Subject: Incubator shaker for flask cultures, 400 a year

Hello,

We supply university and hospital laboratories, and we want our own floor-standing incubator orbital shaker: a heated cabinet in which flasks are swirled for days at a time, with a shelf for still cultures. We expect to sell 400 a year. We need to buy at a price that lets you build it for about 2,700 euros.

It should take at least twelve 250 ml conical flasks (ISO 1773, 85 mm across, 145 mm high) and up to 10 kg of any glassware on the shaken surface. Please include holders for two flasks; customers order more. The still shelf must take 8 kg. Our protocols call for a 19 mm circle at 40 to 350 rpm, and for 8 °C above the room up to 70 °C. People want to watch the cultures with the cabinet shut.

Floor space is short. One cabinet may take 700 mm of width, 850 mm of depth and 1,100 mm of height, handles and feet included, and a second one must be able to stand on top, both loaded and running. Empty, it may weigh 140 kg.

Flasks do break. Three litres of spilled culture must stay in the chamber and out of the machinery, and everything it touches will be wiped with 70% ethanol. The motion must stop when the chamber is opened. The cabinet has to pass IEC 61010-1.

It runs on 230 V, 50 or 60 Hz, through our usual C13 mains lead. Our data logger has a 9-pin D-sub plug and reads speed and temperature as 0 to 5 V.

We know that you cut, fold, weld, machine, coat and wire in house, and that you can call on foundries, forges, press shops, plastics and rubber moulders, extruders, glass firms and board makers.

Regards,
Marta Lindqvist

The designer's answer:

**What 350 rpm on a 19 mm circle means**

A throw of 9.525 mm (a 3/4 inch orbit) at 350 rpm gives 36.7² × 0.009525 = 12.8 m/s², or 1.3 g sideways. A day's running is 350 × 60 × 24 = 504,000 turns. I design for 400 rpm (16.7 m/s²), 11 kg on the platform and 80 °C, so that the brief's limits aren't the machine's limits.

Sixteen full flasks weigh 16 × 0.36 = 5.8 kg. That is the everyday load; 10 kg is the extreme.

**Layout: what stacking and the orbit decide**

| Choice | Options | Decision |
|---|---|---|
| Access | top lid; front door | Door. A cabinet on top would block a lid. |
| Guiding the table | one crank with flexible tethers; two cranks; three cranks | Three. Tethers would flex 19 mm 504,000 times a day. Two cranks line up twice a turn, and the idler could then turn back. |
| Drive | motor on the crank; belt reduction | Belt. Without its 5 to 1, the motor needs 5 times the torque for the same power, so a larger and dearer one. |
| Balance | none; fixed weight | Fixed. With none, the full table shakes the cabinet with 18.4 kg × 12.8 = 235 N. |
| Chamber lining | drawn tub; folded and welded sheet | Folded. 400 a year doesn't carry a deep-drawing tool within the cost aim. |

The width adds up from the table: platform 457, orbit 19, 12.5 mm of air each side and two 10 mm shelf pilasters make a 521 mm chamber. Liner, insulation space and shell add 49.5 mm a side: 620 mm. Motor, belt and electrics lie below the chamber, away from heat and spills.

**Three cranks that mustn't bind**

The carrier under the platform rides on three eccentric shafts on a 90 mm radius. One is driven; the others keep the table from turning. They run freely only if they match, so each pin lies in a position zone of 0.02 mm and each casting's bearing seats in zones of 0.03 mm.

Heat also spoils the match. With the carrier at 80 °C and the housing at 40 °C, an iron carrier's pattern outgrows the iron housing's by 90 × 11e-6 × 40 = 0.04 mm, which play in the bearings has to take. The zones can add 0.01 + 0.015 + 0.015 = 0.04 mm, and a 6204 C4 has only 0.020 to 0.036 mm before its tight fits. The play at the pins, shaft tilt included, is to be worked out before release, then tested hot; if it falls short, zones or bearings must change. Aluminium would give about 0.10 mm. Both castings are therefore iron.

Each shaft has two 6204 bearings in the housing and one in the carrier. If one pin took the whole table at the brief's limits, the counterweight's pull included, the worst bearing would see about 930 N. Against a rating of 12.7 kN that is some 120,000 hours before belt pull and axial load.

**Balancing a load that changes**

A steel half-disc on the large pulley lies opposite the pin. Its moment is 7.85e-6 × 20 × 2/3 × (110³ − 25³) = 138 kg mm, or 137 less its screw holes. That balances the table, about 8.4 kg, with 6 kg on it. At 350 rpm 77 N remain when it is empty and 51 N with 10 kg.

**Keeping three litres out of the drive**

The stainless floor has a 20 mm threshold at the door and holds 4.5 litres. The drive comes up inside a welded well 45 mm high. An inverted pan under the platform laps 12 mm over its rim. Inside the well, rubber collars seal the bearing sleeves to the floor, and lip seals close their tops.

**Heat, glass and the open door**

Walls and ceiling have 40 mm of rigid foam, back and floor 20 mm. With 0.025 W/mK for the foam and 2.8 W/m²K for the glass, the loss is 1.03 × 0.63 + 0.63 × 1.25 + 0.19 × 2.8 = about 2 W/K, plus the metal edges. At 50 °C above the room that is 100 W plus edges, so a 750 W heater has ample reserve for warming up.

A 10 W fan draws air in at the top of a baffle, over the heater and out through slots at the bottom. A separate cut-out opens at 95 °C.

The door has a 400 × 480 mm view through a sealed double-glazed unit, and a lamp lights the chamber. The lamp's return lead runs through the controller, which is to switch it off after five minutes (its software isn't in the model yet), since its 5 W would add 5 / 2 = 2.5 °C; the rocker, turned off and on, relights it. The closed door squeezes a hollow gasket from 10 to 8 mm. Opening it releases a two-pole switch: the controller stops the motor, one relay cuts the motor's 24 V in case the controller fails, and another cuts both mains poles to heater and fan.

**Holding flasks**

Each clamp has four spring fingers that press on the flask's cone above its belly, so that a flask goes in and out by hand. One screw holds it to the platform's threaded grid. Four rows of four fit at 101.6 mm pitch, with the clamps turned 45° so that neighbouring fingers don't meet.

**Pieces, materials and processes at 400 a year**

| Pieces | Material | Process and what it asks |
|---|---|---|
| Shell halves, rear panel, sill, door pan, console, rails | steel DC01, 1.5 to 2 mm | laser, brake, powder coat; a seam parts the top so that each half can be folded |
| Base, deck | mild steel S235, 4 mm | laser, brake, welded in |
| Liner, well, baffle, spill cover, door skin | stainless steel 304, 1 mm | laser, brake or rolls; hardened clinch nuts |
| Housing, carrier | cast iron | sand cast, then bored in one set-up; 2° draft. The housing from solid would start at 21 kg for about 5.5 kg |
| Shafts | steel C45 | turned on two centres, ground |
| Pulleys | aluminium 6061-T6 | turned |
| Platform | aluminium 6061-T6, 8 mm | laser, drilled, tapped, anodised |
| Flask clamps | stainless spring steel 301, 0.5 mm | laser, brake; bends at four thicknesses |
| Latch body, handle, pawl | aluminium 6061-T6 | milled |
| Insulation boards, door core | rigid foam | sawn or routed |
| Gasket | rubber EPDM | extruded, mitred |
| Collars, pads, key seal | rubber EPDM | die cut |
| Keys | ABS | moulded |

**Bought parts**

Bearings, seals, V-belt, 24 V 100 W brushless motor, fan, heater, Pt100 probe, hinges, levelling feet, power supply, relays and switches are catalogue parts. So are the C14 inlet and the 9-pin socket for the logger. The glass unit is bought to size.

**Order of assembly**

1. Weld the cabinet, coat it, and fit feet and insulation.
2. Weld the liner with its well and pilasters, slide it in from the front and screw it on. Fit heater, cut-out, probe and lamp.
3. Build housing, bearings and shafts on the bench; lift them under the deck.
4. From the chamber, fit collars and carrier. From below, fit pulley, weight, motor and belt.
5. Fit baffle, fan, spill cover, platform, clamps and shelf.
6. Slide in the wired electrics tray; close console and access panel.
7. Fit gasket, door, latch and stacking rails.

**Check against the brief**

| Target | Verdict |
|---|---|
| 700 × 850 × 1,100 mm | met: 630 over the feet, 735 from the rear feet to the handle, 972 over the rails |
| 140 kg empty | met: 122 kg estimated |
| Twelve flasks, two holders | met: 16 places, two clamps |
| 10 kg shaken | met at rest: 98 N at the platform's edge give 98 × 147 / (457 × 8² / 6) = 3 MPa, about 10 at a hole, and 6061-T6 yields at 240; to be tested when swirling |
| 8 kg on the shelf | met: 27 N a clip with the shelf's own weight; under 300 MPa in the spring wire, whose strength is above 1,500, even if one clip takes all 8 kg |
| 19 mm circle | met: 19.05 mm |
| 40 to 350 rpm for days | to be tested; the motor turns at about 200 to 1,750 rpm |
| 70 °C | to be tested; ample heater power |
| Room + 8 °C | to be tested: the fan's 10 W gives a lasting 10 / 2 = 5 °C, as the lamp is to switch itself off; a 14 W fan with the lamp left on would give (14 + 5) / 2 = 9.5 °C. That leaves (8 − 5) × 2 = 6 W for the drive's friction and the warm bay below; this, at 350 rpm, and the evenness of the weaker airflow are to be tested; above 6 W, the bay needs cooling |
| View when shut | met: the glass spans heights of 350 to 830 mm, the flasks 342 to 488 |
| Second cabinet on top | to be tested: designed for 143 kg, 350 N on each stop, but 140 kg and the rocking couple, at its worst across the diagonal of the feet, give 343 + 29 / 0.785 = 380 N, and the 51 N left unbalanced with 10 kg add to that; rails and stops must be recalculated for the sum; the upper cabinet needs M12 dog-point studs in place of its feet, and four must be added to the model |
| 3 litres held | met: 4.5 litres, and 3 stay in up to a tilt of about 1.3° toward the door. A 15 mm threshold would hold 3.4 litres, and about 0.4° would use up the margin; 20 mm makes a higher step to wipe over |
| 70% ethanol | to be tested on seals and coatings |
| Stops when opened | power cut met, even if the controller fails: opening the door also cuts the motor's 24 V, through a relay apart from the mains; stopping time not shown, since the table then coasts: to be worked out and tested, and if a hand can reach it moving, it needs a brake |
| IEC 61010-1 | to be tested, including tilt with the door open |
| 230 V, C13 lead | met: 950 W / 230 V = 4.1 A; the fuse carries 6.3 A, the lead 10 A |
| Logger, 0 to 5 V | to be tested; the output circuit isn't drawn yet, and the buyer must name the pins |
| 2,700 euros | not costed; folded sheet, sand castings, the belt with a small motor and catalogue parts serve it |

Trade-offs, the first two still open:
- The balance is right at one load only, and no switch detects a badly loaded platform; whether one is needed must be settled before release.
- The weight hangs about 160 mm below the common centre of the table and its 6 kg, so a rocking couple of about 184 × 0.16 = 29 N m remains at 350 rpm. It also turns 90 mm behind the table's centre, which adds a twist of 184 × 0.09 = 17 N m. What both do to two stacked cabinets is to be worked out.
- The platform has no fixed stopping position.
- The cranks need gauging before assembly.
- Flasks and clamps can be autoclaved; the cabinet can't.

design.py (build123d, millimetres) builds the pieces and their assembly, and ends with product, the parts list, where each made piece names the folder of its shop programs. Its other words: bodies: what moves as one, the first standing still; joins: how the copies of a body hold; joints: a tree, each at 0 in the pose drawn; stops: copies that meet at the end of a range; loops: pins that close a linkage; couples: gears, screws, belts and cables; followers: pushed along until they touch; springs: their two ends; cables: drawn only; order: each copy with the way it comes from, and how far; show: about six seconds of the product at work; bends: pressed aside as the other moves; limbs: a latch, tab or flap that bends as part of its piece; carries: the load of its use; yearly: how many are made in a year; spec: the ratings, loads, sizes and flows of such a product; tolerances: datums, sizes and fits that matter, by piece. Part 1 of 3:

FILE: design.py
"""Floor-standing incubator orbital shaker. The rear faces -y and the door +y."""
from math import cos, radians, sin, sqrt, tan

from build123d import *


UP, DOWN, FRONT, REAR, RIGHT, LEFT = (0, 0, 1), (0, 0, -1), (0, 1, 0), (0, -1, 0), (1, 0, 0), (-1, 0, 0)
SIDES = (-1, 1)
ON_FOOT = (Align.CENTER, Align.CENTER, Align.MIN)
CUT = Mode.SUBTRACT

# Cabinet
HALF, DEPTH, BOTTOM, TOP = 310, 620, 40, 954
T, PLATE, PAN_H, STAINLESS = 1.5, 4, 30, 1
REAR_LIP, FRONT_LIP = 41, 45
PILOT, CLINCH_HOLE, M4_CLINCH_HOLE, STANDOFF_HOLE = 3.3, 6.4, 5.4, 4.2  # for ST4.2 screws, M5 and M4 clinch nuts and M3 standoffs
M5_SUNK, M6_SUNK = 11.2, 13.44  # ISO 10642 heads
BASE_TOP = BOTTOM + PLATE
DECK_TOP, DECK_Y = 254, (42, 590)
DECK_UNDER = DECK_TOP - PLATE
REAR_PANEL_Z = (269, 935)
ACCESS_HALF, ACCESS_Z = 266.5, (43, 288)
ACCESS_LOW, ACCESS_HIGH = ([(x, 0, z) for x in (-237, -79, 79, 237)] for z in (52, 278))
VENT, VENT_PITCH, VENT_COUNT, VENT_AT = (4.8, 50.8), (8.1, 54.4), (30, 3), (-136.2, 162)
SILL_Z = (215, 271)
FOOT_X, FOOT_INSET = 277, 32
FEET = [(s * FOOT_X, y, 0) for y in (FOOT_INSET, DEPTH - FOOT_INSET) for s in SIDES]
FOOT_D, PAD_H = 76, 17
RAIL_X, RAIL_W, RAIL_H, RAIL_T, RAIL_L, RAIL_PAD = 263, 46, 15, 2, DEPTH - 4, 3
RAIL_HOLES = [(RAIL_W / 2 + 4, s * 200, 0) for s in SIDES]
RAIL_STOP, STACK_SOCKET = (20, 50, 6), 9  # an upper unit stands in the sockets on M12 dog-point studs (ISO 4028) in place of its feet
PORT_X, INLET_Z, SELECTOR_Z, RECORDER_Z = -290, 94, 147, 189.5
INLET, SELECTOR, RECORDER = (26, 42, 52), (17, 26, 35), (20.5, 11.4, 25)  # width, height, screw pitch; the last takes a DE-9 plug
LABELS = {"Rating label": (-225, 873, 87, 68), "Inspection label": (-226, 809, 84, 45), "Warning label": (-222, 332, 89, 44),
          "Recorder tag": (-289, 178.5, 29, 9), "Selector tag": (-303, 148, 7.5, 32)}  # x, z, width, height
FILM, OVERLAY_T = 0.2, 0.5

# Chamber
IN_HALF, FLOOR, CEILING, BACK = 260.5, 275, 905, 40
MID = (FLOOR + CEILING) / 2
THRESHOLD, THRESHOLD_W = 20, 14  # the floor is a sump for 4.5 litres
SEAL_HALF, SEAL_HIGH, GASKET_W, GASKET_H = 284, 338, 22, 10
SEAL_Y = DEPTH + STAINLESS
SEAL_X, SEAL_Z = SEAL_HALF - GASKET_W / 2, SEAL_HIGH - GASKET_W / 2
GASKET_WALL = 0.8  # 60 Shore A: the door squeezes it 2 with about 80 N
GASKET = [(-GASKET_W / 2, 0, 0), (-5, 0, 0), (-5, GASKET_WALL, 0), (GASKET_WALL - GASKET_W / 2, GASKET_WALL, 0),
          *[(s * (GASKET_W / 2 - GASKET_WALL), GASKET_H - GASKET_WALL, 6 - GASKET_WALL) for s in SIDES],
          (GASKET_W / 2 - GASKET_WALL, GASKET_WALL, 0), (5, GASKET_WALL, 0), (5, 0, 0), (GASKET_W / 2, 0, 0),
          (GASKET_W / 2, GASKET_H, 6), (-GASKET_W / 2, GASKET_H, 6)]  # across, high, corner radius
LINER_SCREWS = [(s * x, SEAL_Y, MID + u * z) for x, z in ((SEAL_X, 180), (150, SEAL_Z)) for s in SIDES for u in SIDES]
WALL_BOARD, TOP_BOARD, REAR_BOARD, FLOOR_BOARD = (570, 620, 40), (516, 570, 40), (516, 620, 20), (516, 570, 20)
BAFFLE_HALF, BAFFLE_Y, BAFFLE_Z, BAFFLE_EAR = 162, 100, (333, 899), 20
LEAD_NOTCH = (22, 14, 11)  # x, width and depth, for the lamp's leads
BAFFLE_SCREWS = [(s * (BAFFLE_HALF + 11), BACK + STAINLESS, z) for s in SIDES for z in (400, 860)]
LOUVRE, LOUVRE_PITCH, LOUVRE_COUNT, LOUVRE_Z = (4.5, 42), 9.3, 33, 361
FAN_Z, FAN_PLATE, FAN_THROAT, FAN_D, FAN_PITCH, FAN_DEEP = 809, 178, 142, 150, 162, 38
FAN_HOLES = [(s * FAN_PITCH / 2, 0, 0) for s in SIDES]
FAN_PLATE_HOLES = [(s * 78, u * 78, 0) for s in SIDES for u in SIDES]
HEATER, CUT_OUT, PROBE = (0, BACK, 470), (-20, BACK, 560), (-100, BACK, 326)
WALL_PITCH = {HEATER: 270, CUT_OUT: 28, PROBE: 20}
LAMP_X, LAMP_Y, LAMP_Z, LAMP_D, LAMP_CLIPS = 208, 68, (355, 903), 26, (395, 878)
WALL_SCREWS = [(x + s * pitch / 2, y, z) for (x, y, z), pitch in WALL_PITCH.items() for s in SIDES] + [(LAMP_X + 22, BACK, z) for z in LAMP_CLIPS]
GROMMETS, GROMMET_HOLE = [(-212, BACK, FAN_Z), (-60, BACK, 400)], 22
PILASTER_Y, PILASTER_Z, PILASTER = (145, 550), (300, 880), (18, 10)
RUNG, RUNG_PITCH, RUNG_COUNT, FIRST_RUNG = (7, 11), 25, 22, 325  # first rung: the lower edge of the lowest slot
CLIP_WIRE, CLIP_DROP, CLIP_RUNGS = 2, 12, (7, 12, 17)
SHELF, SHELF_Y, SHELF_HOLE, SHELF_PITCH, SHELF_COUNT = (494, 490, 16), 360, 12, 30, 15
SHELF_NOTCH = (12, 5)  # four notches drop over the clips: the shelf can't slide, and is lifted out
SHELF_UNDER = FIRST_RUNG + CLIP_RUNGS[1] * RUNG_PITCH - CLIP_DROP + CLIP_WIRE / 2 - SHELF_NOTCH[1]

# Door, hinges and latch
DOOR, DOOR_IN, DOOR_FACE, DOOR_SWING = (568, 724), 629, 685.5, 120
DOOR_HALF = DOOR[0] / 2
DOOR_ROOM, SKIN_PLAY = DOOR_FACE - DOOR_IN - T - STAINLESS, 0.5
WINDOW, GLAZING, PANE_T, GLAZING_BAR = (400, 480), (430, 510, 40), 4, 12  # a sealed unit of toughened glass, 4-32-4
TAPE, TAPE_FREE = (DOOR_ROOM - GLAZING[2]) / 2, 10  # squeezed by 30%
CORE, CORE_ROOM = (545, 700, DOOR_ROOM), (8, 3)  # room beside and above the glass
EDGE_X, HINGE_Y, HINGE_Z, LEAF, LEAF_PITCH = 298, 690, (MID - 238, MID + 238), 4.5, 96
HINGE_PLATE, HINGE_PLATE_EDGE = (30, 130, 6), 9  # tapped doublers behind both leaves
SKIN_ENDS = [(s * 200, DOOR_IN + 11, MID + u * DOOR[1] / 2) for u in SIDES for s in SIDES]
SKIN_SIDES = [(s * DOOR_HALF, DOOR_IN + 11, z) for s in SIDES for z in HINGE_Z]  # they close the door's box at the hinges
HINGE_SCREWS = [(-EDGE_X, DEPTH, z + s * LEAF_PITCH / 2) for z in HINGE_Z for s in SIDES]
LEAF_SCREWS = [(-DOOR_HALF, HINGE_Y - 30, z) for _, _, z in HINGE_SCREWS]
PIVOT_Y, PIVOT_Z, PAWL_SWING = 660, 652, 20  # the latch's outlines are (y, z, corner radius) about the pawl's pivot
PAWL = [(-32, -12, 1), (26, -12, 3), (26, 8, 3), (-10, 8, 2), (-13, -5, 3.2), (-23, -5, 3.2),
        (-23, 1, 0), (-23.6, 2.5, 0), (-26, 2.5, 1), (-32, -3.5, 1)]  # it rides over the strike by itself, and its tip draws the door in
HANDLE_Z, LATCH_SWING = -24, 15  # the handle has its own pivot, and lifts the pawl's tail
LEVER = [(-12, -12, 2), (53, -12, 8), (53, -130, 6), (69, -130, 6), (69, 12, 20), (18, 12, 10), (-12, 6, 3)]  # about that pivot
PIVOTS = [(0, 0), (0, HANDLE_Z)]
STRIKE = [(-40, -73, 0), (-35, -73, 2), (-35, 6, 3.2), (-22.9, 6, 3.2), (-22.9, -1, 0), (-22.3, -2.5, 0), (-20.5, -2.5, 1),
          (-15, 3, 1), (-15, 25, 4), (-40, 25, 0)]
STRIKE_W, STRIKE_FACE, STRIKE_HOLES, STRIKE_RECESS = 20, -35, (-22, -64), (26, 10, 2)
LEVER_T, LEVER_BORE, SPIGOT, PLAY = 16, 8, 6, 0.05
LATCH_T, LATCH_Y, LATCH_Z, LATCH_GAP, LATCH_SINK = 25, (-13, 28), (-60, 50), 18, 6
HEEL = 12 * tan(radians(LATCH_SWING / 2))
LATCH_CHANNEL = [(-25, HANDLE_Z - 12 - (25 + HEEL) * tan(radians(LATCH_SWING)), 0), (HEEL, HANDLE_Z - 12, 0), (40, HANDLE_Z - 12, 0),
                 *[(y, 23 * sin(radians(PAWL_SWING)) + 5 * cos(radians(PAWL_SWING)) + 3, 0) for y in (40, -25)]]  # its floor stops the handle both ways, its roof the pawl
LATCH_HOLES = [(0, -50), (0, 38)]
LATCH_SCREWS = [(DOOR_HALF, PIVOT_Y + y, PIVOT_Z + z) for y, z in LATCH_HOLES]
STRIKE_SCREWS = [(EDGE_X, DEPTH, PIVOT_Z + z) for z in STRIKE_HOLES]
SPRING_D, SPRING_WIRE, SPRING_FITTED, SPRING_FREE, SPRING_BORE, SPRING_AT = 9, 1.1, 22, 28, 10, (18, 8, 9.6)
DOOR_SWITCH, PLUNGER_TRAVEL = (220, DEPTH, 240), 5

# Drive, all under the platform
THROW, DRIVE_Y, CRANK_R = 9.525, 362, 90  # a 3/4 inch orbit
CRANKS = [(CRANK_R * sin(radians(a)), -CRANK_R * cos(radians(a)), 0) for a in (0, 120, 240)]  # the first is driven
PIN_ZONE, SEAT_ZONE = 0.02, 0.03  # three cranks bind unless each pin and each seat lies in a zone of this diameter
JOURNAL, RING_OD, RING_W, FIT = 20, 47, 14, 0.01  # bearing 6204; journals k5
PIN_D = JOURNAL - FIT  # h6: the load stands still on these inner rings, so they are clamped, and the carrier lifts off by hand
BEARING_SEAT, LEAD_IN = RING_OD - 0.02, (1, 30)  # N7: the load runs round the outer rings; depth and angle of the seats' mouths
SHAFT_Z, SPACER_L, COLLAR_D, WEB_D, SEAL_W = 283, 14, 26, 46, 7  # a shaft's origin is its collar's underside
WEB_Z, PIN_Z = (11, 21), (27, 40.5)
STACK = 2 * RING_W + SPACER_L
SHAFT_CLIP, BORE_CLIP = (19, 1.3, 1.2), (49.5, 1.85, 1.75)  # DIN 471 and 472: groove diameter, groove width, thickness
IDLER_END, SEAT_Z, SEAT_D, KEY = -46, (-77, -56), 16, (5, 16)  # key DIN 6885 5 x 5 x 16
KEY_DEPTH, KEYWAY, END_THREAD = 3, SEAT_D / 2 + 2.3, 16
SPACER, INNER_SPACER = (RING_OD - 0.2, 41, SPACER_L), (COLLAR_D, 21, SPACER_L)  # the inner one carries the press's force past the balls
HOUSING_D, HOUSING_T, PAD_D, PAD_RISE, SLEEVE_D, SLEEVE_H, THROAT, DRAFT = 260, 14, 28, 3, 64, 56, 40, 2
HOUSING_Z = DECK_UNDER - HOUSING_T
STUDS = [(s * x, y, 0) for x, y in ((35, 100), (95, -55)) for s in SIDES]
TOOLING_HOLES = [(-x / 2, -y / 2, 0) for x, y, _ in CRANKS]
SLEEVE_HOLE, SPILL_COLLAR = 76, (96, 63, 3)  # the collars are stretched over the sleeves
WELL_D, WELL_H = 282, 45  # a welded wall round the drive, higher than the threshold and under the cover's skirt
CARRIER_T, CARRIER_PLATE, CARRIER_R, CARRIER_LIP = 25, 10, 36, 4
CARRIER_Z = SHAFT_Z + PIN_Z[0] - CARRIER_LIP
COVER = (310, 310, 24)
PLATFORM, PLATFORM_T, GRID, GRID_COUNT = 457, 8, 50.8, 9
DIMPLE, DIMPLE_ANGLE, DEBURR = 14, 140, 6.4
PLATFORM_Z = CARRIER_Z + CARRIER_T + STAINLESS
CENTRE_HOLES = [(s * GRID / 2, u * GRID / 2, 0) for s in SIDES for u in SIDES]
CLAMP_HOLES = [p for n in (GRID_COUNT, GRID_COUNT - 1) for i in range(n) for j in range(n)
               if (p := ((i - (n - 1) / 2) * GRID, (j - (n - 1) / 2) * GRID, 0)) not in CENTRE_HOLES]
PULLEY_D, PULLEY_T, PULLEY_HUB, MOTOR_PULLEY_D, MOTOR_HUB, MOTOR_SHAFT = 204, 16, (40, 14), 44, (24, -14), 8  # hub: diameter, end
BELT_W, BELT_H, GROOVE_H, FLANK = 8, 5, 7, 18  # V-belt 8 x 5
BELT_Z, CENTRES = SHAFT_Z + SEAT_Z[1] - PULLEY_HUB[1], 262
MOTOR_RIM, SET_SCREW_Z = BELT_W / 2 + 2, MOTOR_HUB[1] + 4
WEIGHT_R, WEIGHT_T = (25, 110), 20  # 137 kg mm: it balances the 8.4 kg table with 6 kg on it, the middle of its loads
WEIGHT_HOLES = [(-45, s * 45, 0) for s in SIDES]
MOTOR_Y, MOTOR_Z = DRIVE_Y - CRANK_R + CENTRES, 191
MOTOR_HOLES = [(25 * sin(radians(a)), 25 * cos(radians(a)), 0) for a in (0, 120, 240)]
BRACKET_T, BRACKET_L, BRACKET_HALF, BRACKET_STUD = 3, 80, 50, 70
CLAMP_T, CLAMP_W = 0.5, 16
FINGER = [(43.2, 0.25), (43.2, 19), (36.4, 42), (48, 71)]  # root, belly, knee and tip, for a 250 ml conical flask (ISO 1773, 85 x 145)
FINGER_PRELOAD = 3  # degrees at the root: the knees press on the flask's cone, and the empty mouth is still 88 across
CLAMP_PLATE, CLAMP_HOLE = (68, 2), 8.4  # the flask stands on this plate, in which the screw lies flush
FLASKS = [(s * 2 * GRID, 3 * GRID, 0) for s in SIDES]

# Console and electrical bay
CONSOLE_Z, KEYPAD, KEYPAD_AT = (42, 222), (129, 70), (-170, DOOR_FACE, 176)
CONSOLE_SCREWS = [(s * EDGE_X, DEPTH + T, z) for s in SIDES for z in (85, 195)]
UPSTAND, CONSOLE_SEAL, SEAL_GAP = 9, (2 * DOOR_HALF - 4 * T, 7, 3), 2  # its top is turned up and sealed against the cabinet
DISPLAY, DISPLAY_AT, INDICATOR = (37.6, 19, 8), (3.5, 15.7, 0), (8, 2.5, 8)
INDICATORS = [(DISPLAY_AT[0] + s * 28, DISPLAY_AT[1] + 5 * (1.5 - i), 0) for s in SIDES for i in range(4)]
KEYS, WIDE_KEY, KEY_W, KEY_H, KEY_TRAVEL = [(x, -16.7, 0) for x in (-38, -11.6, 11.6, 38)], 24.6, 18.6, 18, 0.3
KEY_Z, KEY_WALL, KEY_STEM, TACT_H, WINDOW_PLAY = (4.4, 9.8), 1.2, 3.8, 7.3, 1
KEY_SEAL, KEY_HUG = (110, 27, 0.5), 0.4  # a rubber sheet behind the console that hugs the four caps
SWITCH_CUT = (19.2, 12.9)  # the usual snap-in cut-out
BOARD_T, STANDOFF = 1.6, 8
DISPLAY_BOARD, CONTROL_BOARD = (128, 72), (120, 90)
DISPLAY_POSTS = [(s * 58, u * 29, 0) for s in SIDES for u in SIDES]
CONTROL_POSTS = [(s * 55, u * 40, 0) for s in SIDES for u in SIDES]
ROCKERS, ROCKER_SWING = [(x, DOOR_FACE, KEYPAD_AT[2]) for x in (220, 180)], 24  # mains and lamp
POLE_PITCH, TRUNNION, CLICK_PLAY = 7, (2, 11.6), 0.1  # trunnion: diameter and length
BLADE, BLADE_Z, CREST_Z, CREST_SLOPE = (8, 2, 5), -14, -11, 15
CLICK_D, CLICK_WALL, CLICK_SEAT, CLICK_TRAVEL, NOSE_R = 4, 0.4, 2, 1.2, 1  # the rocker's hollow plunger, whose nose lies across both blades
CLICK_COIL, CLICK_WIRE, CLICK_TURNS, CLICK_FITTED, CLICK_FREE = 3, 0.4, 9, 10, 13  # its spring
NOSE_REACH = (-CREST_Z * cos(radians(CREST_SLOPE)) - NOSE_R) / cos(radians(CREST_SLOPE + ROCKER_SWING / 2))
TRAY_X, TRAY_Y, TRAY_TOP, TRAY_HALF, TRAY_FOOT, TRAY_T = -180, (60, 570), 66, 68, 16, 2  # the electrics lie clear of the pan and beside the drive
TRAY_SCREWS = [(TRAY_X + s * (TRAY_HALF + 9), y, BASE_TOP) for y in (TRAY_Y[0] + 12, TRAY_Y[1] - 12) for s in SIDES]
CONTROL_AT, SUPPLY = (TRAY_X, 505, TRAY_TOP - TRAY_T), (TRAY_X, 350, TRAY_TOP)
RELAY, DOOR_RELAY, LIVE, NEUTRAL = ((TRAY_X + s * 28, y, TRAY_TOP) for y in (215, 135) for s in SIDES)
BASE_EARTHS = [(-284, 110, BOTTOM), (-76, 110, BOTTOM)]  # the inlet's earth has the first stud to itself
CONSOLE_EARTH, LINER_EARTH, TOOTHED = (120, 655, CONSOLE_Z[0]), (-100, BACK - STAINLESS, 385), 0.6
MOTOR_RELAY = (TRAY_X + 57, 390, TRAY_TOP)  # beside the supply's 24 V end, away from the mains
BAY_PITCH = {SUPPLY: 172, RELAY: 48, DOOR_RELAY: 48, LIVE: 60, NEUTRAL: 60, MOTOR_RELAY: 40}
BAY_SCREWS = [(x, y + s * pitch / 2, z) for (x, y, z), pitch in BAY_PITCH.items() for s in SIDES]


def on(point, way=UP):
    """The place at a point whose z runs along a way."""
    return Plane(point, z_dir=way).location


def facing(point, side=1):
    """The place on an upright face toward the front (or the rear, -1), with y upward."""
    return Plane(point, x_dir=(-side, 0, 0), z_dir=(0, side, 0)).location


def spots(place, points):
    return [tuple((place * Pos(p)).position) for p in points]


def block(x, y, z, mode=Mode.ADD):
    """A box between two values on each axis."""
    with Locations((sum(x) / 2, sum(y) / 2, sum(z) / 2)):
        Box(*(abs(b - a) for a, b in (x, y, z)), mode=mode)


def rod(d, z, points=((0, 0, 0),), mode=Mode.ADD):
    """Upright cylinders between two heights."""
    with Locations(*[(x, y, min(z)) for x, y, _ in points]):
        Cylinder(d / 2, abs(z[1] - z[0]), align=ON_FOOT, mode=mode)


def holes(d, points, way=UP, reach=12):
    """Holes that reach to both sides of their points."""
    with Locations(*[on(p, way) for p in points]):
        Cylinder(d / 2, 2 * reach, mode=CUT)


def outline(points):
    """A face through (u, v, corner radius) points."""
    with BuildSketch() as face:
        Polygon(*[p[:2] for p in points], align=None)
        for u, v, r in points:
            if r:
                fillet(face.vertices().sort_by_distance((u, v, 0))[0], r)
    return face.sketch.face() if face.sketch.face().normal_at().Z > 0 else -face.sketch.face()


def turned(points):
    """A solid of revolution about z through (radius, z) points."""
    with BuildPart() as part:
        with BuildSketch(Plane.XZ):
            Polygon(*points, align=None)
        revolve(axis=Axis.Z)
    return part.part


def bent(plane, points, t, span, r=None):
    """A bent sheet whose middle runs through the points, between two offsets of the plane. The inside radius is r, or t if none is given."""
    with BuildPart() as part:
        with BuildSketch(plane.offset(span[0])):
            with BuildLine():
                FilletPolyline(*points, radius=(r or t) + t / 2)
            trace(line_width=t)
        extrude(amount=span[1] - span[0], dir=plane.z_dir)
    return part.part


def tray(length, width, height, t, closed=True):
    """A pan that stands on z = 0. Closed corners meet edge to edge, unwelded."""
    with BuildPart() as part:
        for plane, a, b in ((Plane.XZ, length, width), (Plane.YZ, width, length)):
            u, v = (a - t) / 2, b / 2 - 2 * t
            add(bent(plane, [(-u, height), (-u, t / 2), (u, t / 2), (u, height)], t, (-v, v)))
            if closed:
                with Locations(plane), Locations(*[(s * u, (height + 2 * t) / 2) for s in SIDES]):
                    Box(t, height - 2 * t, b - 2 * t - 0.4)
    return part.part


def slab(length, width, t, r=1):
    with BuildPart() as part:
        with BuildSketch():
            RectangleRounded(length, width, r)
        extrude(amount=t)
    return part.part


def make_block(size):
    with BuildPart() as part:
        Box(*size, align=ON_FOOT)
    return part.part


def make_ring(outside, bore, t):
    return turned([(bore / 2, 0), (outside / 2, 0), (outside / 2, t), (bore / 2, t)])


DRIVE = Pos(0, DRIVE_Y, 0)
TABLE = DRIVE * Pos(THROW, 0, 0)
KEYPAD_ON = facing(KEYPAD_AT)
NOSE_ON = Rot(0, ROCKER_SWING / 2, 0) * Pos(0, 0, -NOSE_REACH)  # about the rocker's pivot
FAN_ON = facing((0, BAFFLE_Y, FAN_Z))
RAILS = [Pos(s * RAIL_X, DEPTH / 2, TOP + RAIL_PAD) * Rot(0, 0, 90 - s * 90) for s in SIDES]
RAIL_SCREWS = [p for rail in RAILS for p in spots(rail * Pos(0, 0, RAIL_T), RAIL_HOLES)]
PORT_SCREWS = [(PORT_X, 0, z + s * port[2] / 2) for z, port in ((INLET_Z, INLET), (SELECTOR_Z, SELECTOR)) for s in SIDES]
JACK_SCREWS = [(PORT_X + 2 + s * RECORDER[2] / 2, 0, RECORDER_Z) for s in SIDES]
DECK_STUDS = [(x, DRIVE_Y + y, DECK_TOP) for x, y, _ in STUDS] + [(s * BRACKET_STUD, MOTOR_Y, DECK_TOP) for s in SIDES]


# ---- Cabinet

def make_shell(s):
    """One side and half the top, with mitred flanges at the rear and the front."""
    # A welded seam parts the top so that the brake can fold each half
    with BuildPart() as part:
        x, z = s * (HALF - T / 2), TOP - T / 2
        add(bent(Plane.XY, [(s * (HALF - REAR_LIP), T / 2), (x, T / 2), (x, DEPTH - T / 2), (s * (HALF - FRONT_LIP), DEPTH - T / 2)], T, (BOTTOM, TOP - 2 * T)))
        add(bent(Plane.YZ, [(T / 2, TOP - REAR_LIP), (T / 2, z), (DEPTH - T / 2, z), (DEPTH - T / 2, TOP - FRONT_LIP)], T, (0, s * (HALF - 2 * T))))
        add(bent(Plane.XZ, [(x, BOTTOM), (x, z), (0, z)], T, (2 * T - DEPTH, -2 * T)))
        with Locations(*[Location((s * (HALF - 27), y, TOP - 27), (0, -s * 45, 0)) for y in (0, DEPTH)]):
            Box(80, 2 * T, 0.5, mode=CUT)
        holes(PILOT, LINER_SCREWS + CONSOLE_SCREWS, FRONT)
        holes(PILOT, RAIL_SCREWS)
        holes(5.5, HINGE_SCREWS, FRONT)
        holes(CLINCH_HOLE, STRIKE_SCREWS, FRONT)
        holes(3.4, PORT_SCREWS, FRONT)
        with BuildSketch(Plane(facing((PORT_X + 2, 0, RECORDER_Z)))):
            SlotOverall(RECORDER[2] + 3.2, 3.2)
        extrude(amount=T, mode=CUT)
        for x, z, (width, height, _) in ((PORT_X, INLET_Z, INLET), (PORT_X, SELECTOR_Z, SELECTOR), (PORT_X + 2, RECORDER_Z, RECORDER)):
            with Locations((x, 0, z)):
                Box(width, 10, height, mode=CUT)
    return part.part


def make_base():
    with BuildPart() as part:
        with Locations((0, DEPTH / 2, BOTTOM)):
            add(tray(2 * (HALF - T), DEPTH - 2 * T, PAN_H, PLATE, closed=False))
        block((-HALF, PORT_X + 16), (0, 8), (BOTTOM + 22, BOTTOM + PAN_H), CUT)  # room for the inlet
        holes(13, [(x, y, BOTTOM) for x, y, _ in FEET])
        holes(5, ACCESS_LOW, FRONT)
        holes(4, TRAY_SCREWS)
        holes(5, BASE_EARTHS)
    return part.part


def make_electrics_tray():
    """A hat section that is wired on the bench and slid in from the rear."""
    with BuildPart() as part:
        e = TRAY_T / 2
        half = [(TRAY_HALF + TRAY_FOOT, BASE_TOP + e), (TRAY_HALF - e, BASE_TOP + e), (TRAY_HALF - e, TRAY_TOP - e)]
        with Locations((TRAY_X, 0, 0)):
            add(bent(Plane.XZ, half + [(-x, z) for x, z in half[::-1]], TRAY_T, (-TRAY_Y[1], -TRAY_Y[0])))
        holes(5, TRAY_SCREWS)
        holes(4, BAY_SCREWS)
        holes(STANDOFF_HOLE, spots(Pos(CONTROL_AT), CONTROL_POSTS))
    return part.part


def make_deck():
    with BuildPart() as part:
        with Locations(Location((0, sum(DECK_Y) / 2, DECK_TOP), (180, 0, 0))):
            add(tray(2 * (HALF - T), DECK_Y[1] - DECK_Y[0], PAN_H, PLATE, closed=False))
        holes(SLEEVE_HOLE, spots(DRIVE * Pos(0, 0, DECK_TOP), CRANKS))
        block((DOOR_SWITCH[0] - 20, DOOR_SWITCH[0] + 20), (DECK_Y[1] - 16, DEPTH), (DECK_TOP - PAN_H, DECK_TOP), CUT)  # room for the door switch's plugs
        holes(8.2, DECK_STUDS)
    return part.part


def make_rear_panel():
    with BuildPart() as part:
        block((17 - HALF, HALF - 17), (T, 2 * T), REAR_PANEL_Z)
        holes(CLINCH_HOLE, ACCESS_HIGH, FRONT)
    return part.part


def make_access_panel():
    with BuildPart() as part:
        with BuildSketch(Plane.XZ):
            with Locations((0, sum(ACCESS_Z) / 2)):
                Rectangle(2 * ACCESS_HALF, ACCESS_Z[1] - ACCESS_Z[0])
            with Locations(VENT_AT), GridLocations(*VENT_PITCH, *VENT_COUNT):
                Rectangle(*VENT, mode=CUT)
        extrude(amount=-T)
        holes(5.5, ACCESS_LOW + ACCESS_HIGH, FRONT)
    return part.part


def make_sill():
    with BuildPart() as part:
        y, half = DEPTH - T / 2, HALF - FRONT_LIP
        add(bent(Plane.YZ, [(y, SILL_Z[1]), (y, SILL_Z[0] + T / 2), (y - 15, SILL_Z[0] + T / 2)], T, (-half, half)))
        holes(PILOT, LINER_SCREWS, FRONT)
        with Locations(DOOR_SWITCH):
            Box(SWITCH_CUT[0], 10, SWITCH_CUT[1], mode=CUT)
    return part.part


def make_rail():
    with BuildPart() as part:
        add(bent(Plane.XZ, [(RAIL_T / 2, RAIL_H), (RAIL_T / 2, RAIL_T / 2), (RAIL_W, RAIL_T / 2)], RAIL_T, (-RAIL_L / 2, RAIL_L / 2)))
        holes(4.5, RAIL_HOLES)
    return part.part


def make_rail_stop():
    with BuildPart() as part:
        Box(*RAIL_STOP, align=ON_FOOT)
        Hole(STACK_SOCKET / 2)
    return part.part


def make_rail_pad():
    with BuildPart() as part:
        block((4, RAIL_W - 4), (10 - RAIL_L / 2, RAIL_L / 2 - 10), (-RAIL_PAD, 0))
        holes(5, RAIL_HOLES)
    return part.part


def make_label(name):
    return slab(*LABELS[name][2:], FILM, 1.5)


# ---- Chamber

def make_liner():
    """Threshold, floor, back and ceiling in one strip."""
    with BuildPart() as part:
        e, crest = STAINLESS / 2, SEAL_Y - THRESHOLD_W
        add(bent(Plane.YZ, [(DEPTH + e, MID - SEAL_HIGH), (DEPTH + e, FLOOR + THRESHOLD - e), (crest, FLOOR + THRESHOLD - e), (crest - THRESHOLD, FLOOR - e),
                            (BACK - e, FLOOR - e), (BACK - e, CEILING + e), (DEPTH + e, CEILING + e), (DEPTH + e, MID + SEAL_HIGH)], STAINLESS, (-IN_HALF, IN_HALF)))
        for z in ((MID - SEAL_HIGH, FLOOR - 2), (CEILING + 2, MID + SEAL_HIGH)):
            block((-SEAL_HALF, SEAL_HALF), (DEPTH, SEAL_Y), z)
        holes(4.5, LINER_SCREWS, FRONT)
        holes(M4_CLINCH_HOLE, BAFFLE_SCREWS + WALL_SCREWS, FRONT)
        holes(GROMMET_HOLE, GROMMETS, FRONT)
        holes(5, [LINER_EARTH], FRONT)
        holes(SLEEVE_HOLE, spots(DRIVE * Pos(0, 0, FLOOR), CRANKS))
    return part.part


def make_liner_side():
    with BuildPart() as part:
        e, high = STAINLESS / 2, CEILING + 2 - MID
        add(bent(Plane.XY, [(IN_HALF + e, BACK - 2), (IN_HALF + e, DEPTH + e), (SEAL_HALF, DEPTH + e)], STAINLESS, (-high, high)))
        holes(4.5, [(x, y, z - MID) for x, y, z in LINER_SCREWS if x == SEAL_X], FRONT)
    return part.part


def make_drive_well():
    return make_ring(WELL_D, WELL_D - 2 * STAINLESS, WELL_H)


def make_floor_board():
    with BuildPart() as part:
        with Locations((0, DECK_Y[0] + FLOOR_BOARD[1] / 2, 0)):
            add(slab(*FLOOR_BOARD, 5))
        holes(SLEEVE_HOLE, spots(DRIVE, CRANKS), reach=25)
        rod(20, (0, FLOOR_BOARD[2]), DECK_STUDS, CUT)
    return part.part


def make_gasket(length):
    """A hollow profile along x, mitred at both ends, whose arch hides the liner's screws."""
    with BuildPart() as part:
        with BuildSketch(Plane.YZ):
            add(outline(GASKET))
        extrude(amount=length, both=True)
        for s in SIDES:
            split(bisect_by=Plane((s * length / 2, 0, 0), z_dir=(-s, 1, 0)))
    return part.part


def make_baffle():
    """The air duct. Its floor and roof keep fingers from heater and fan, and send all the air through the louvres."""
    with BuildPart() as part:
        e = STAINLESS / 2
        half = [(BAFFLE_HALF + BAFFLE_EAR, BACK + e), (BAFFLE_HALF - e, BACK + e), (BAFFLE_HALF - e, BAFFLE_Y - e)]
        low, high = BAFFLE_Z
        add(bent(Plane.XY, half + [(-x, y) for x, y in half[::-1]], STAINLESS, (low + 2, high - 2)))
        add(bent(Plane.YZ, [(BACK + 1, low + e), (BAFFLE_Y - e, low + e), (BAFFLE_Y - e, high - e), (BACK + 1, high - e)],
                 STAINLESS, (2 - BAFFLE_HALF, BAFFLE_HALF - 2)))
        x, width, deep = LEAD_NOTCH
        block((x - width / 2, x + width / 2), (BACK, BACK + deep), (low, low + STAINLESS), CUT)
        with BuildSketch(Plane(FAN_ON)):
            Circle(FAN_D / 2 + 1)
            RectangleRounded(FAN_PITCH + 12, 26, 2)
            with Locations((0, LOUVRE_Z - FAN_Z)), GridLocations(LOUVRE_PITCH, 0, LOUVRE_COUNT, 1):
                Rectangle(*LOUVRE)
        extrude(amount=-STAINLESS, mode=CUT)
        holes(M4_CLINCH_HOLE, spots(FAN_ON, FAN_PLATE_HOLES), FRONT)
        holes(4.5, BAFFLE_SCREWS, FRONT)
    return part.part


def make_fan_plate():
    with BuildPart() as part:
        add(slab(FAN_PLATE, FAN_PLATE, STAINLESS, 6))
        Hole(FAN_THROAT / 2)
        holes(4.5, FAN_HOLES + FAN_PLATE_HOLES)
    return part.part


def make_pilaster():
    """A channel with its slotted face on x = 0 and its legs toward -x."""
    with BuildPart() as part:
        e, (width, deep) = STAINLESS / 2, PILASTER
        add(bent(Plane.XY, [(-deep, e - width / 2), (-e, e - width / 2), (-e, width / 2 - e), (-deep, width / 2 - e)], STAINLESS, PILASTER_Z))
        with Locations(*[(0, 0, FIRST_RUNG + i * RUNG_PITCH) for i in range(RUNG_COUNT)]):
            Box(4, *RUNG, align=ON_FOOT, mode=CUT)
    return part.part


def make_shelf():
    with BuildPart() as part:
        add(tray(*SHELF, T, closed=False))
        with GridLocations(SHELF_PITCH, SHELF_PITCH, SHELF_COUNT, SHELF_COUNT):
            Cylinder(SHELF_HOLE / 2, 4 * T, mode=CUT)
        with Locations(*[(0, SHELF_Y - y, SHELF[2] - SHELF_NOTCH[1]) for y in PILASTER_Y]):
            Box(SHELF[0], *SHELF_NOTCH, align=ON_FOOT, mode=CUT)
    return part.part


# ---- Door

DOOR_ON = Plane((0, DOOR_FACE, MID), x_dir=RIGHT, z_dir=REAR).location  # z runs into the door


def make_door_pan():
    with BuildPart() as part:
        with Locations(DOOR_ON):
            add(tray(*DOOR, DOOR_FACE - DOOR_IN - STAINLESS, T))
            add(slab(*WINDOW, T, 20), mode=CUT)
        holes(5.5, LEAF_SCREWS, RIGHT)
        holes(CLINCH_HOLE, LATCH_SCREWS, RIGHT)
        holes(SPIGOT + 0.1, [(DOOR_HALF, PIVOT_Y + y, PIVOT_Z + z) for y, z in PIVOTS], RIGHT)
        holes(4.5, SKIN_ENDS)
        holes(4.5, SKIN_SIDES, RIGHT)
    return part.part


def make_door_skin():
    with BuildPart() as part:
        with Locations(facing((0, DOOR_IN, MID))):
            add(tray(*(size - 2 * (T + SKIN_PLAY) for size in DOOR), 19, STAINLESS))
            add(slab(*WINDOW, STAINLESS, 20), mode=CUT)
        holes(M4_CLINCH_HOLE, SKIN_ENDS)
        holes(M4_CLINCH_HOLE, SKIN_SIDES, RIGHT)
    return part.part


def make_hinge_plate():
    with BuildPart() as part:
        with Locations((HINGE_PLATE[0] / 2 - HINGE_PLATE_EDGE, 0, 0)):
            add(slab(*HINGE_PLATE, 2))
        holes(5, [(0, s * LEAF_PITCH / 2, 0) for s in SIDES])
    return part.part


def make_glazing_tape():
    with BuildPart() as part:
        add(slab(*GLAZING[:2], TAPE_FREE, 5))
        add(slab(WINDOW[0] + 2, WINDOW[1] + 2, TAPE_FREE, 21), mode=CUT)
    return part.part


def make_door_core():
    """The insulation. It is bonded to pan and skin and keeps them flat against the tapes; the glass stands on its sill."""
    with BuildPart() as part:
        add(slab(*CORE, 5))
        with Locations((0, CORE_ROOM[1] / 2, 0)):
            add(slab(GLAZING[0] + 2 * CORE_ROOM[0], GLAZING[1] + CORE_ROOM[1], CORE[2], 7), mode=CUT)
    return part.part


def latch_outline():
    return outline([(y, z, 4) for y, z in zip(LATCH_Y + LATCH_Y[::-1], sorted(LATCH_Z * 2))])


def make_latch_body():
    with BuildPart() as part:
        extrude(latch_outline(), LATCH_T)
        extrude(outline(LATCH_CHANNEL), LATCH_GAP, mode=CUT)
        with Locations(*PIVOTS):
            Hole(SPIGOT / 2)
        with Locations(*[(y, z, LATCH_T) for y, z in LATCH_HOLES]):
            CounterBoreHole(2.75, 5, LATCH_SINK)
        with Locations(on((SPRING_AT[0], LATCH_Z[0], SPRING_AT[2]), FRONT)):
            Cylinder(SPRING_BORE / 2, SPRING_AT[1] + SPRING_FITTED - LATCH_Z[0], align=ON_FOOT, mode=CUT)
    return part.part


def latch_pin_outline():
    """(radius, z): a barrel between two spigots, one in the door's wall and one in the latch body."""
    small, large, top = (SPIGOT - PLAY) / 2, (LEVER_BORE - PLAY) / 2, LATCH_GAP - PLAY
    return [(small, -2 * T), (small, PLAY), (large, PLAY), (large, top), (small, top), (small, LATCH_T)]


def make_latch_pin():
    return turned([(0, -2 * T), *latch_pin_outline(), (0, LATCH_T)])


def make_lever(points):
    with BuildPart() as part:
        extrude(outline(points), LEVER_T)
        Hole(LEVER_BORE / 2)
    return part.part


def make_handle():
    return make_lever(LEVER)


def make_pawl():
    return make_lever(PAWL)


def make_strike():
    with BuildPart() as part:
        extrude(outline(STRIKE), STRIKE_W)
        face = Plane((STRIKE_FACE, 0, STRIKE_W / 2), x_dir=FRONT, z_dir=RIGHT)
        with Locations(face), Locations(*[(z, 0) for z in STRIKE_HOLES]):
            CounterSinkHole(2.75, M5_SUNK / 2, 6, 90)
        with BuildSketch(face):
            with Locations((sum(STRIKE_HOLES) / 2, 0)):
                SlotOverall(*STRIKE_RECESS[:2])
        extrude(amount=-STRIKE_RECESS[2], mode=CUT)
    return part.part


# ---- Drive

def housing_casting(stock=0):
    """A disc with three sleeves and four pads, drafted, with stock on the faces that are machined."""
    with BuildPart() as part:
        floor = HOUSING_T - PAD_RISE
        for points, d, top, root in ((CRANKS, SLEEVE_D, SLEEVE_H + stock, floor), (STUDS, PAD_D, HOUSING_T + stock, floor), ([(0, 0, 0)], HOUSING_D, floor, -stock)):
            with Locations(*[(x, y, root) for x, y, _ in points]):
                Cone(d / 2 + (top - root) * tan(radians(DRAFT)), d / 2, top - root, align=ON_FOOT)
        fillet([e for e in part.edges().filter_by_position(Axis.Z, floor, floor) if e.radius < SLEEVE_D], 2.5)
    return part.part


def bearing_seats(floor, clip, mouth):
    """Three bores, each with a shoulder, a circlip groove and a lead-in."""
    r, (deep, angle) = BEARING_SEAT / 2, LEAD_IN
    rod(THROAT, (0, mouth), CRANKS, CUT)
    rod(BEARING_SEAT, (floor, mouth), CRANKS, CUT)
    rod(BORE_CLIP[0], (clip, clip + BORE_CLIP[1]), CRANKS, CUT)
    with Locations(*[(x, y, mouth - deep) for x, y, _ in CRANKS]):
        Cone(r, r + deep * tan(radians(angle)), deep, align=ON_FOOT, mode=CUT)


def make_housing():
    with BuildPart() as part:
        add(housing_casting())
        bearing_seats(SHAFT_Z - HOUSING_Z - STACK, SHAFT_Z - HOUSING_Z, SLEEVE_H)
        rod(9, (0, HOUSING_T), STUDS, CUT)
        rod(6.6, (0, HOUSING_T), TOOLING_HOLES, CUT)
    return part.part


def journal_outline(driven):
    """(radius, z) from the lower end of a shaft up to its web, without the circlip groove."""
    r, seat = (JOURNAL + FIT) / 2, (SEAT_D - 2 * FIT) / 2
    low = [(seat - 0.5, SEAT_Z[0]), (seat, SEAT_Z[0] + 0.5), (seat, SEAT_Z[1]), (r - 0.5, SEAT_Z[1]), (r, SEAT_Z[1] + 0.5)] if driven \
        else [(r - 0.5, IDLER_END), (r, IDLER_END + 0.5)]
    return low + [(r, 0), (COLLAR_D / 2 - 0.5, 0), (COLLAR_D / 2, 1), (COLLAR_D / 2, WEB_Z[0]), (WEB_D / 2, WEB_Z[0]), (WEB_D / 2, WEB_Z[1])]


def pin_outline():
    r = PIN_D / 2
    return [(r - 0.5, PIN_Z[1]), (r, PIN_Z[1] - 0.5), (r, PIN_Z[0]), (COLLAR_D / 2, PIN_Z[0]), (COLLAR_D / 2, WEB_Z[1])]


def end_thread(x, z, way):
    """M6, for the screw that clamps the pulley or a bearing."""
    rod(6, (z, z + way * END_THREAD), [(x, 0, 0)], CUT)
    rod(5, (z, z + way * (END_THREAD + 4)), [(x, 0, 0)], CUT)


def make_shaft(driven):
    with BuildPart() as part:
        for x, points in ((0, journal_outline(driven)), (THROW, pin_outline())):
            with Locations((x, 0, 0)):
                add(turned([(0, points[0][1]), *points, (0, points[-1][1])]))
        with Locations((0, 0, -STACK - SHAFT_CLIP[1])):
            add(make_ring(COLLAR_D, *SHAFT_CLIP[:2]), mode=CUT)
        end_thread(THROW, PIN_Z[1], -1)
        if driven:
            with BuildSketch(Plane((SEAT_D / 2 - KEY_DEPTH, 0, sum(SEAT_Z) / 2), x_dir=UP, z_dir=RIGHT)):
                SlotOverall(KEY[1], KEY[0])
            extrude(amount=KEY_DEPTH, mode=CUT)
            end_thread(0, SEAT_Z[0], 1)
    return part.part


def make_spacer():
    return make_ring(*SPACER)


def make_inner_spacer():
    return make_ring(*INNER_SPACER)


def make_spill_collar():
    return make_ring(*SPILL_COLLAR)


def carrier_casting(stock=0):
    """A three-cornered plate with three bosses, drafted, with stock on its back and on the bosses."""
    with BuildPart() as part:
        with BuildSketch(Plane.XY.offset(-stock)):
            Polygon(*[p[:2] for p in CRANKS], align=None)
            offset(amount=CARRIER_R + (CARRIER_PLATE + stock) * tan(radians(DRAFT)))
        extrude(amount=CARRIER_PLATE + stock, taper=DRAFT)
        high = CARRIER_T - CARRIER_PLATE + stock
        with Locations(*[(x, y, CARRIER_PLATE) for x, y, _ in CRANKS]):
            Cone(SLEEVE_D / 2 + high * tan(radians(DRAFT)), SLEEVE_D / 2, high, align=ON_FOOT)
        fillet([e for wire in part.faces().filter_by(Plane.XY).sort_by()[1].inner_wires() for e in wire.edges()], 2.5)
    return part.part


def make_carrier():
    """It is fitted with its bosses down."""
    with BuildPart() as part:
        add(carrier_casting())
        bearing_seats(CARRIER_T - CARRIER_LIP - RING_W, CARRIER_T - CARRIER_LIP, CARRIER_T)
        rod(6, (0, CARRIER_PLATE), CENTRE_HOLES, CUT)
    return part.part


def make_spill_cover():
    with BuildPart() as part:
        add(tray(*COVER, STAINLESS))
        holes(6.6, CENTRE_HOLES)
    return part.part


def platform_blank():
    return slab(PLATFORM, PLATFORM, PLATFORM_T, 6)


def make_platform():
    with BuildPart() as part:
        add(platform_blank())
        with Locations(*spots(Pos(0, 0, PLATFORM_T), CLAMP_HOLES)):
            CounterSinkHole(2.5, DIMPLE / 2, PLATFORM_T, DIMPLE_ANGLE)
        with Locations(*[on(p, DOWN) for p in CLAMP_HOLES]):
            CounterSinkHole(2.5, DEBURR / 2, 2, 90)
        with Locations(*spots(Pos(0, 0, PLATFORM_T), CENTRE_HOLES)):
            CounterSinkHole(3.3, M6_SUNK / 2, PLATFORM_T, 90)
    return part.part


def groove(d, deep=GROOVE_H):
    """(radius, z) of a V from the rim of a pulley inward and back."""
    root = BELT_W / 2 - deep * tan(radians(FLANK))
    return [(d / 2, -BELT_W / 2), (d / 2 - deep, -root), (d / 2 - deep, root), (d / 2, BELT_W / 2)]

def make_pulley():
    with BuildPart() as part:
        r, z, (hub, end) = PULLEY_D / 2, PULLEY_T / 2, PULLEY_HUB
        add(turned([(SEAT_D / 2, -z), (r, -z), *groove(PULLEY_D), (r, z), (hub / 2, z), (hub / 2, end), (SEAT_D / 2, end)]))
        block((0, KEYWAY), (-KEY[0] / 2, KEY[0] / 2), (-z, end), CUT)
        holes(8, WEIGHT_HOLES)
    return part.part


def make_motor_pulley():
    with BuildPart() as part:
        r, z, (hub, end) = MOTOR_PULLEY_D / 2, MOTOR_RIM, MOTOR_HUB
        add(turned([(MOTOR_SHAFT / 2, end), (hub / 2, end), (hub / 2, -z), (r, -z), *groove(MOTOR_PULLEY_D), (r, z), (MOTOR_SHAFT / 2, z)]))
        holes(4, [(hub / 2, 0, SET_SCREW_Z)], RIGHT)
    return part.part


def make_counterweight():
    with BuildPart() as part:
        with BuildSketch():
            Circle(WEIGHT_R[1])
            Circle(WEIGHT_R[0], mode=CUT)
            split(bisect_by=Plane.YZ, keep=Keep.BOTTOM)
        extrude(amount=WEIGHT_T)
        holes(9, WEIGHT_HOLES, reach=WEIGHT_T)
    return part.part


def make_motor_bracket():
    with BuildPart() as part:
        e, high = BRACKET_T / 2, DECK_UNDER - MOTOR_Z
        half = [(BRACKET_STUD + 14, high - e), (BRACKET_HALF - e, high - e), (BRACKET_HALF - e, e)]
        add(bent(Plane.XZ, half + [(-x, z) for x, z in half[::-1]], BRACKET_T, (-BRACKET_L / 2, BRACKET_L / 2)))
        holes(26, [(0, 0, 0)])
        holes(5.5, MOTOR_HOLES)
        with BuildSketch(Plane.XY.offset(high)):
            with GridLocations(2 * BRACKET_STUD, 0, 2, 1):
                SlotOverall(30, 9, rotation=90)
        extrude(amount=-BRACKET_T, mode=CUT)
    return part.part


def make_flask_clamp():
    with BuildPart() as part:
        for plane in (Plane.XZ, Plane.YZ):
            add(bent(plane, [(-r, z) for r, z in FINGER[::-1]] + FINGER, CLAMP_T, (-CLAMP_W / 2, CLAMP_W / 2), 4 * CLAMP_T))
        rod(60, (0, CLAMP_T))
        holes(CLAMP_HOLE - 0.4, [(0, 0, 0)])
    return part.part


def make_clamp_plate():
    with BuildPart() as part:
        rod(CLAMP_PLATE[0], (0, CLAMP_PLATE[1]))
        with Locations((0, 0, CLAMP_PLATE[1])):
            CounterSinkHole(CLAMP_HOLE / 2, M5_SUNK / 2, CLAMP_PLATE[1], 90)
    return part.part


# ---- Console

def key_windows(play):
    with BuildSketch() as face:
        for point, width in zip(KEYS, (WIDE_KEY, KEY_W, KEY_W, WIDE_KEY)):
            with Locations(point):
                RectangleRounded(width + play, KEY_H + play, 1.6 + play / 2)
    return face.sketch


def keypad_windows():
    with BuildSketch() as face:
        with Locations(DISPLAY_AT):
            Rectangle(DISPLAY[0] + WINDOW_PLAY, DISPLAY[1] + WINDOW_PLAY)
        with Locations(*INDICATORS):
            SlotOverall(INDICATOR[0] + WINDOW_PLAY, INDICATOR[1] + WINDOW_PLAY)
        add(key_windows(WINDOW_PLAY))
    return face.sketch


def make_console():
    with BuildPart() as part:
        e, (low, high) = T / 2, CONSOLE_Z
        half = [(HALF - 3, DEPTH + e), (DOOR_HALF - e, DEPTH + e), (DOOR_HALF - e, DOOR_FACE - e)]
        add(bent(Plane.XY, half + [(-x, y) for x, y in half[::-1]], T, (low + 2 * T, high - 2 * T)))
        back = DEPTH + SEAL_GAP + e
        add(bent(Plane.YZ, [(DEPTH + 1, low + e), (DOOR_FACE - e, low + e), (DOOR_FACE - e, high - e), (back, high - e), (back, high + UPSTAND)],
                 T, (2 * T - DOOR_HALF, DOOR_HALF - 2 * T)))
        block((-DOOR_HALF, DOOR_HALF), (back + 2 * T, DOOR_FACE - 2 * T - 0.5), (high - T, high))  # the top laps over the sides
        extrude(KEYPAD_ON * keypad_windows(), -T, mode=CUT)
        holes(STANDOFF_HOLE, spots(KEYPAD_ON, DISPLAY_POSTS), FRONT)
        holes(4.5, CONSOLE_SCREWS, FRONT)
        holes(5, [CONSOLE_EARTH])
        with Locations(*ROCKERS):
            Box(SWITCH_CUT[0], 10, SWITCH_CUT[1], mode=CUT)
    return part.part


def make_overlay():
    """A clear film, unbroken over the digits and the indicators."""
    with BuildPart() as part:
        add(slab(*KEYPAD, OVERLAY_T, 7))
        extrude(key_windows(WINDOW_PLAY), OVERLAY_T, mode=CUT)
    return part.part


def make_key_seal():
    with BuildPart() as part:
        with Locations((0, KEYS[0][1], 0)):
            add(slab(*KEY_SEAL, 2))
        extrude(key_windows(-KEY_HUG), KEY_SEAL[2], mode=CUT)
    return part.part


def make_console_seal():
    return slab(*CONSOLE_SEAL)


def make_key(width):
    """A cap with a square socket for the switch's stem; its flange, on z = 0, keeps it behind the console."""
    with BuildPart() as part:
        high = KEY_Z[1] - KEY_Z[0]
        with BuildSketch():
            RectangleRounded(width, KEY_H, 1.6)
        extrude(amount=high, taper=1)
        fillet(part.edges().group_by(Axis.Z)[-1], 0.6)
        with BuildSketch():
            RectangleRounded(width + 2 * KEY_WALL, KEY_H + 2 * KEY_WALL, 2.8)
        extrude(amount=KEY_WALL, taper=1)
        fillet(part.edges().filter_by_position(Axis.Z, KEY_WALL - 0.01, KEY_WALL + 0.01), 0.3)
        with BuildSketch():
            RectangleRounded(width - 2 * KEY_WALL, KEY_H - 2 * KEY_WALL, 0.6)
        extrude(amount=high - KEY_WALL, taper=1, mode=CUT)
        with BuildSketch(Plane.XY.offset(0.6)):
            RectangleRounded(KEY_STEM + 2, KEY_STEM + 2, 1.4)
        extrude(amount=high - KEY_WALL - 0.6, taper=-1)
        with BuildSketch():
            RectangleRounded(KEY_STEM - 0.04, KEY_STEM - 0.04, 0.5)
        extrude(amount=TACT_H - KEY_Z[0], mode=CUT)
        for z in (TACT_H - KEY_Z[0], high - KEY_WALL):
            fillet(part.edges().filter_by_position(Axis.Z, z - 0.01, z + 0.01), 0.3)
    return part.part


def make_board(size, posts):
    with BuildPart() as part:
        Box(*size, BOARD_T, align=ON_FOOT)
        holes(3.2, posts)
    return part.part


# ---- Bought parts

def make_screw(d, length, head, high, kind="pan"):
    r, h = d / 2, head / 2
    top = {"pan": [(r, 0), (h, 0), (h, 0.45 * high), (0.6 * h, high), (0, high)], "cap": [(r, 0), (h, 0), (h, high), (0, high)],
           "sunk": [(r, -high), (h, 0), (0, 0)], "plain": [(r, 0), (0, 0)]}[kind]
    with BuildPart() as part:
        add(turned([(0, -length), (r - 0.5, -length), (r, 0.5 - length), *top]))
        if kind == "pan":
            with Locations((0, 0, high)), PolarLocations(0, 2, angular_range=180):
                Box(0.5 * head, 0.2 * d, high, mode=CUT)
    return part.part


def make_hex(flats, high, bore=0, shank=0):
    """A nut, or with a shank a hexagon bolt."""
    with BuildPart() as part:
        with BuildSketch():
            RegularPolygon(flats / 2, 6, major_radius=False)
        extrude(amount=high)
        rod(bore, (-shank, 0) if shank else (0, high), mode=Mode.ADD if shank else CUT)
    return part.part


def make_pin(d, length):
    return turned([(0, 0), (d / 2, 0), (d / 2, length), (0, length)])


def make_clinch_nut(d, hole, outside):
    return turned([(d / 2, -0.9), (hole / 2, -0.9), (hole / 2, 0), (outside / 2, 0), (outside / 2, 2), (d / 2, 2)])


def make_jack_screw():
    with BuildPart() as part:
        add(make_hex(4.75, 4.8, 3, 6))
        rod(2.85, (0.8, 4.8), mode=CUT)  # 4-40 UNC, for the plug's thumbscrew
    return part.part


def make_shaft_seal():
    r, outside = COLLAR_D / 2, RING_OD / 2
    return turned([(r, 1), (r + 2, 1), (r + 2, SEAL_W - 2), (outside - 2, SEAL_W - 2), (outside - 2, 0), (outside, 0), (outside, SEAL_W), (r, SEAL_W)])


def make_window():
    """Two panes, sealed to a spacer bar that holds a desiccant."""
    with BuildPart() as part:
        Box(*GLAZING, align=ON_FOOT)
        with Locations((0, 0, PANE_T)):
            Box(*(size - 2 * GLAZING_BAR for size in GLAZING[:2]), GLAZING[2] - 2 * PANE_T, align=ON_FOOT, mode=CUT)
    return part.part


def make_circlip(outside, bore, t):
    with BuildPart() as part:
        add(make_ring(outside, bore, t))
        block((0, outside), (-bore / 10, bore / 10), (0, t), CUT)
    return part.part


def make_shaft_key():
    with BuildPart() as part:
        with BuildSketch(Plane((0, 0, 0), x_dir=UP, z_dir=RIGHT)):
            SlotOverall(KEY[1], KEY[0])
        extrude(amount=KEY[0])
    return part.part


def make_foot():
    r = FOOT_D / 2
    return turned([(0, PAD_H), (r - 1, PAD_H), (r, PAD_H + 1), (r, 26), (r - 1, 28.5), (r - 4, 30), (24, 30), (22, 32), (6, 32), (6, 60), (0, 60)])


def make_foot_pad():
    r = FOOT_D / 2 - 2
    return turned([(0, 0), (r - 1, 0), (r, 1), (r, PAD_H), (0, PAD_H)])


def make_motor():
    with BuildPart() as part:
        rod(76, (-85, 0))
        rod(25, (0, 2))
        rod(MOTOR_SHAFT + 0.05, (-30, 2), mode=CUT)
        rod(5, (-10, 0), MOTOR_HOLES, CUT)
        block((-46, -30), (-14, 14), (-80, -66))  # plug
    return part.part


def make_motor_shaft():
    with BuildPart() as part:
        rod(MOTOR_SHAFT - 0.02, (-30, 28))
        block((MOTOR_SHAFT / 2 - 0.5, 5), (-5, 5), (6, 28), CUT)
    return part.part
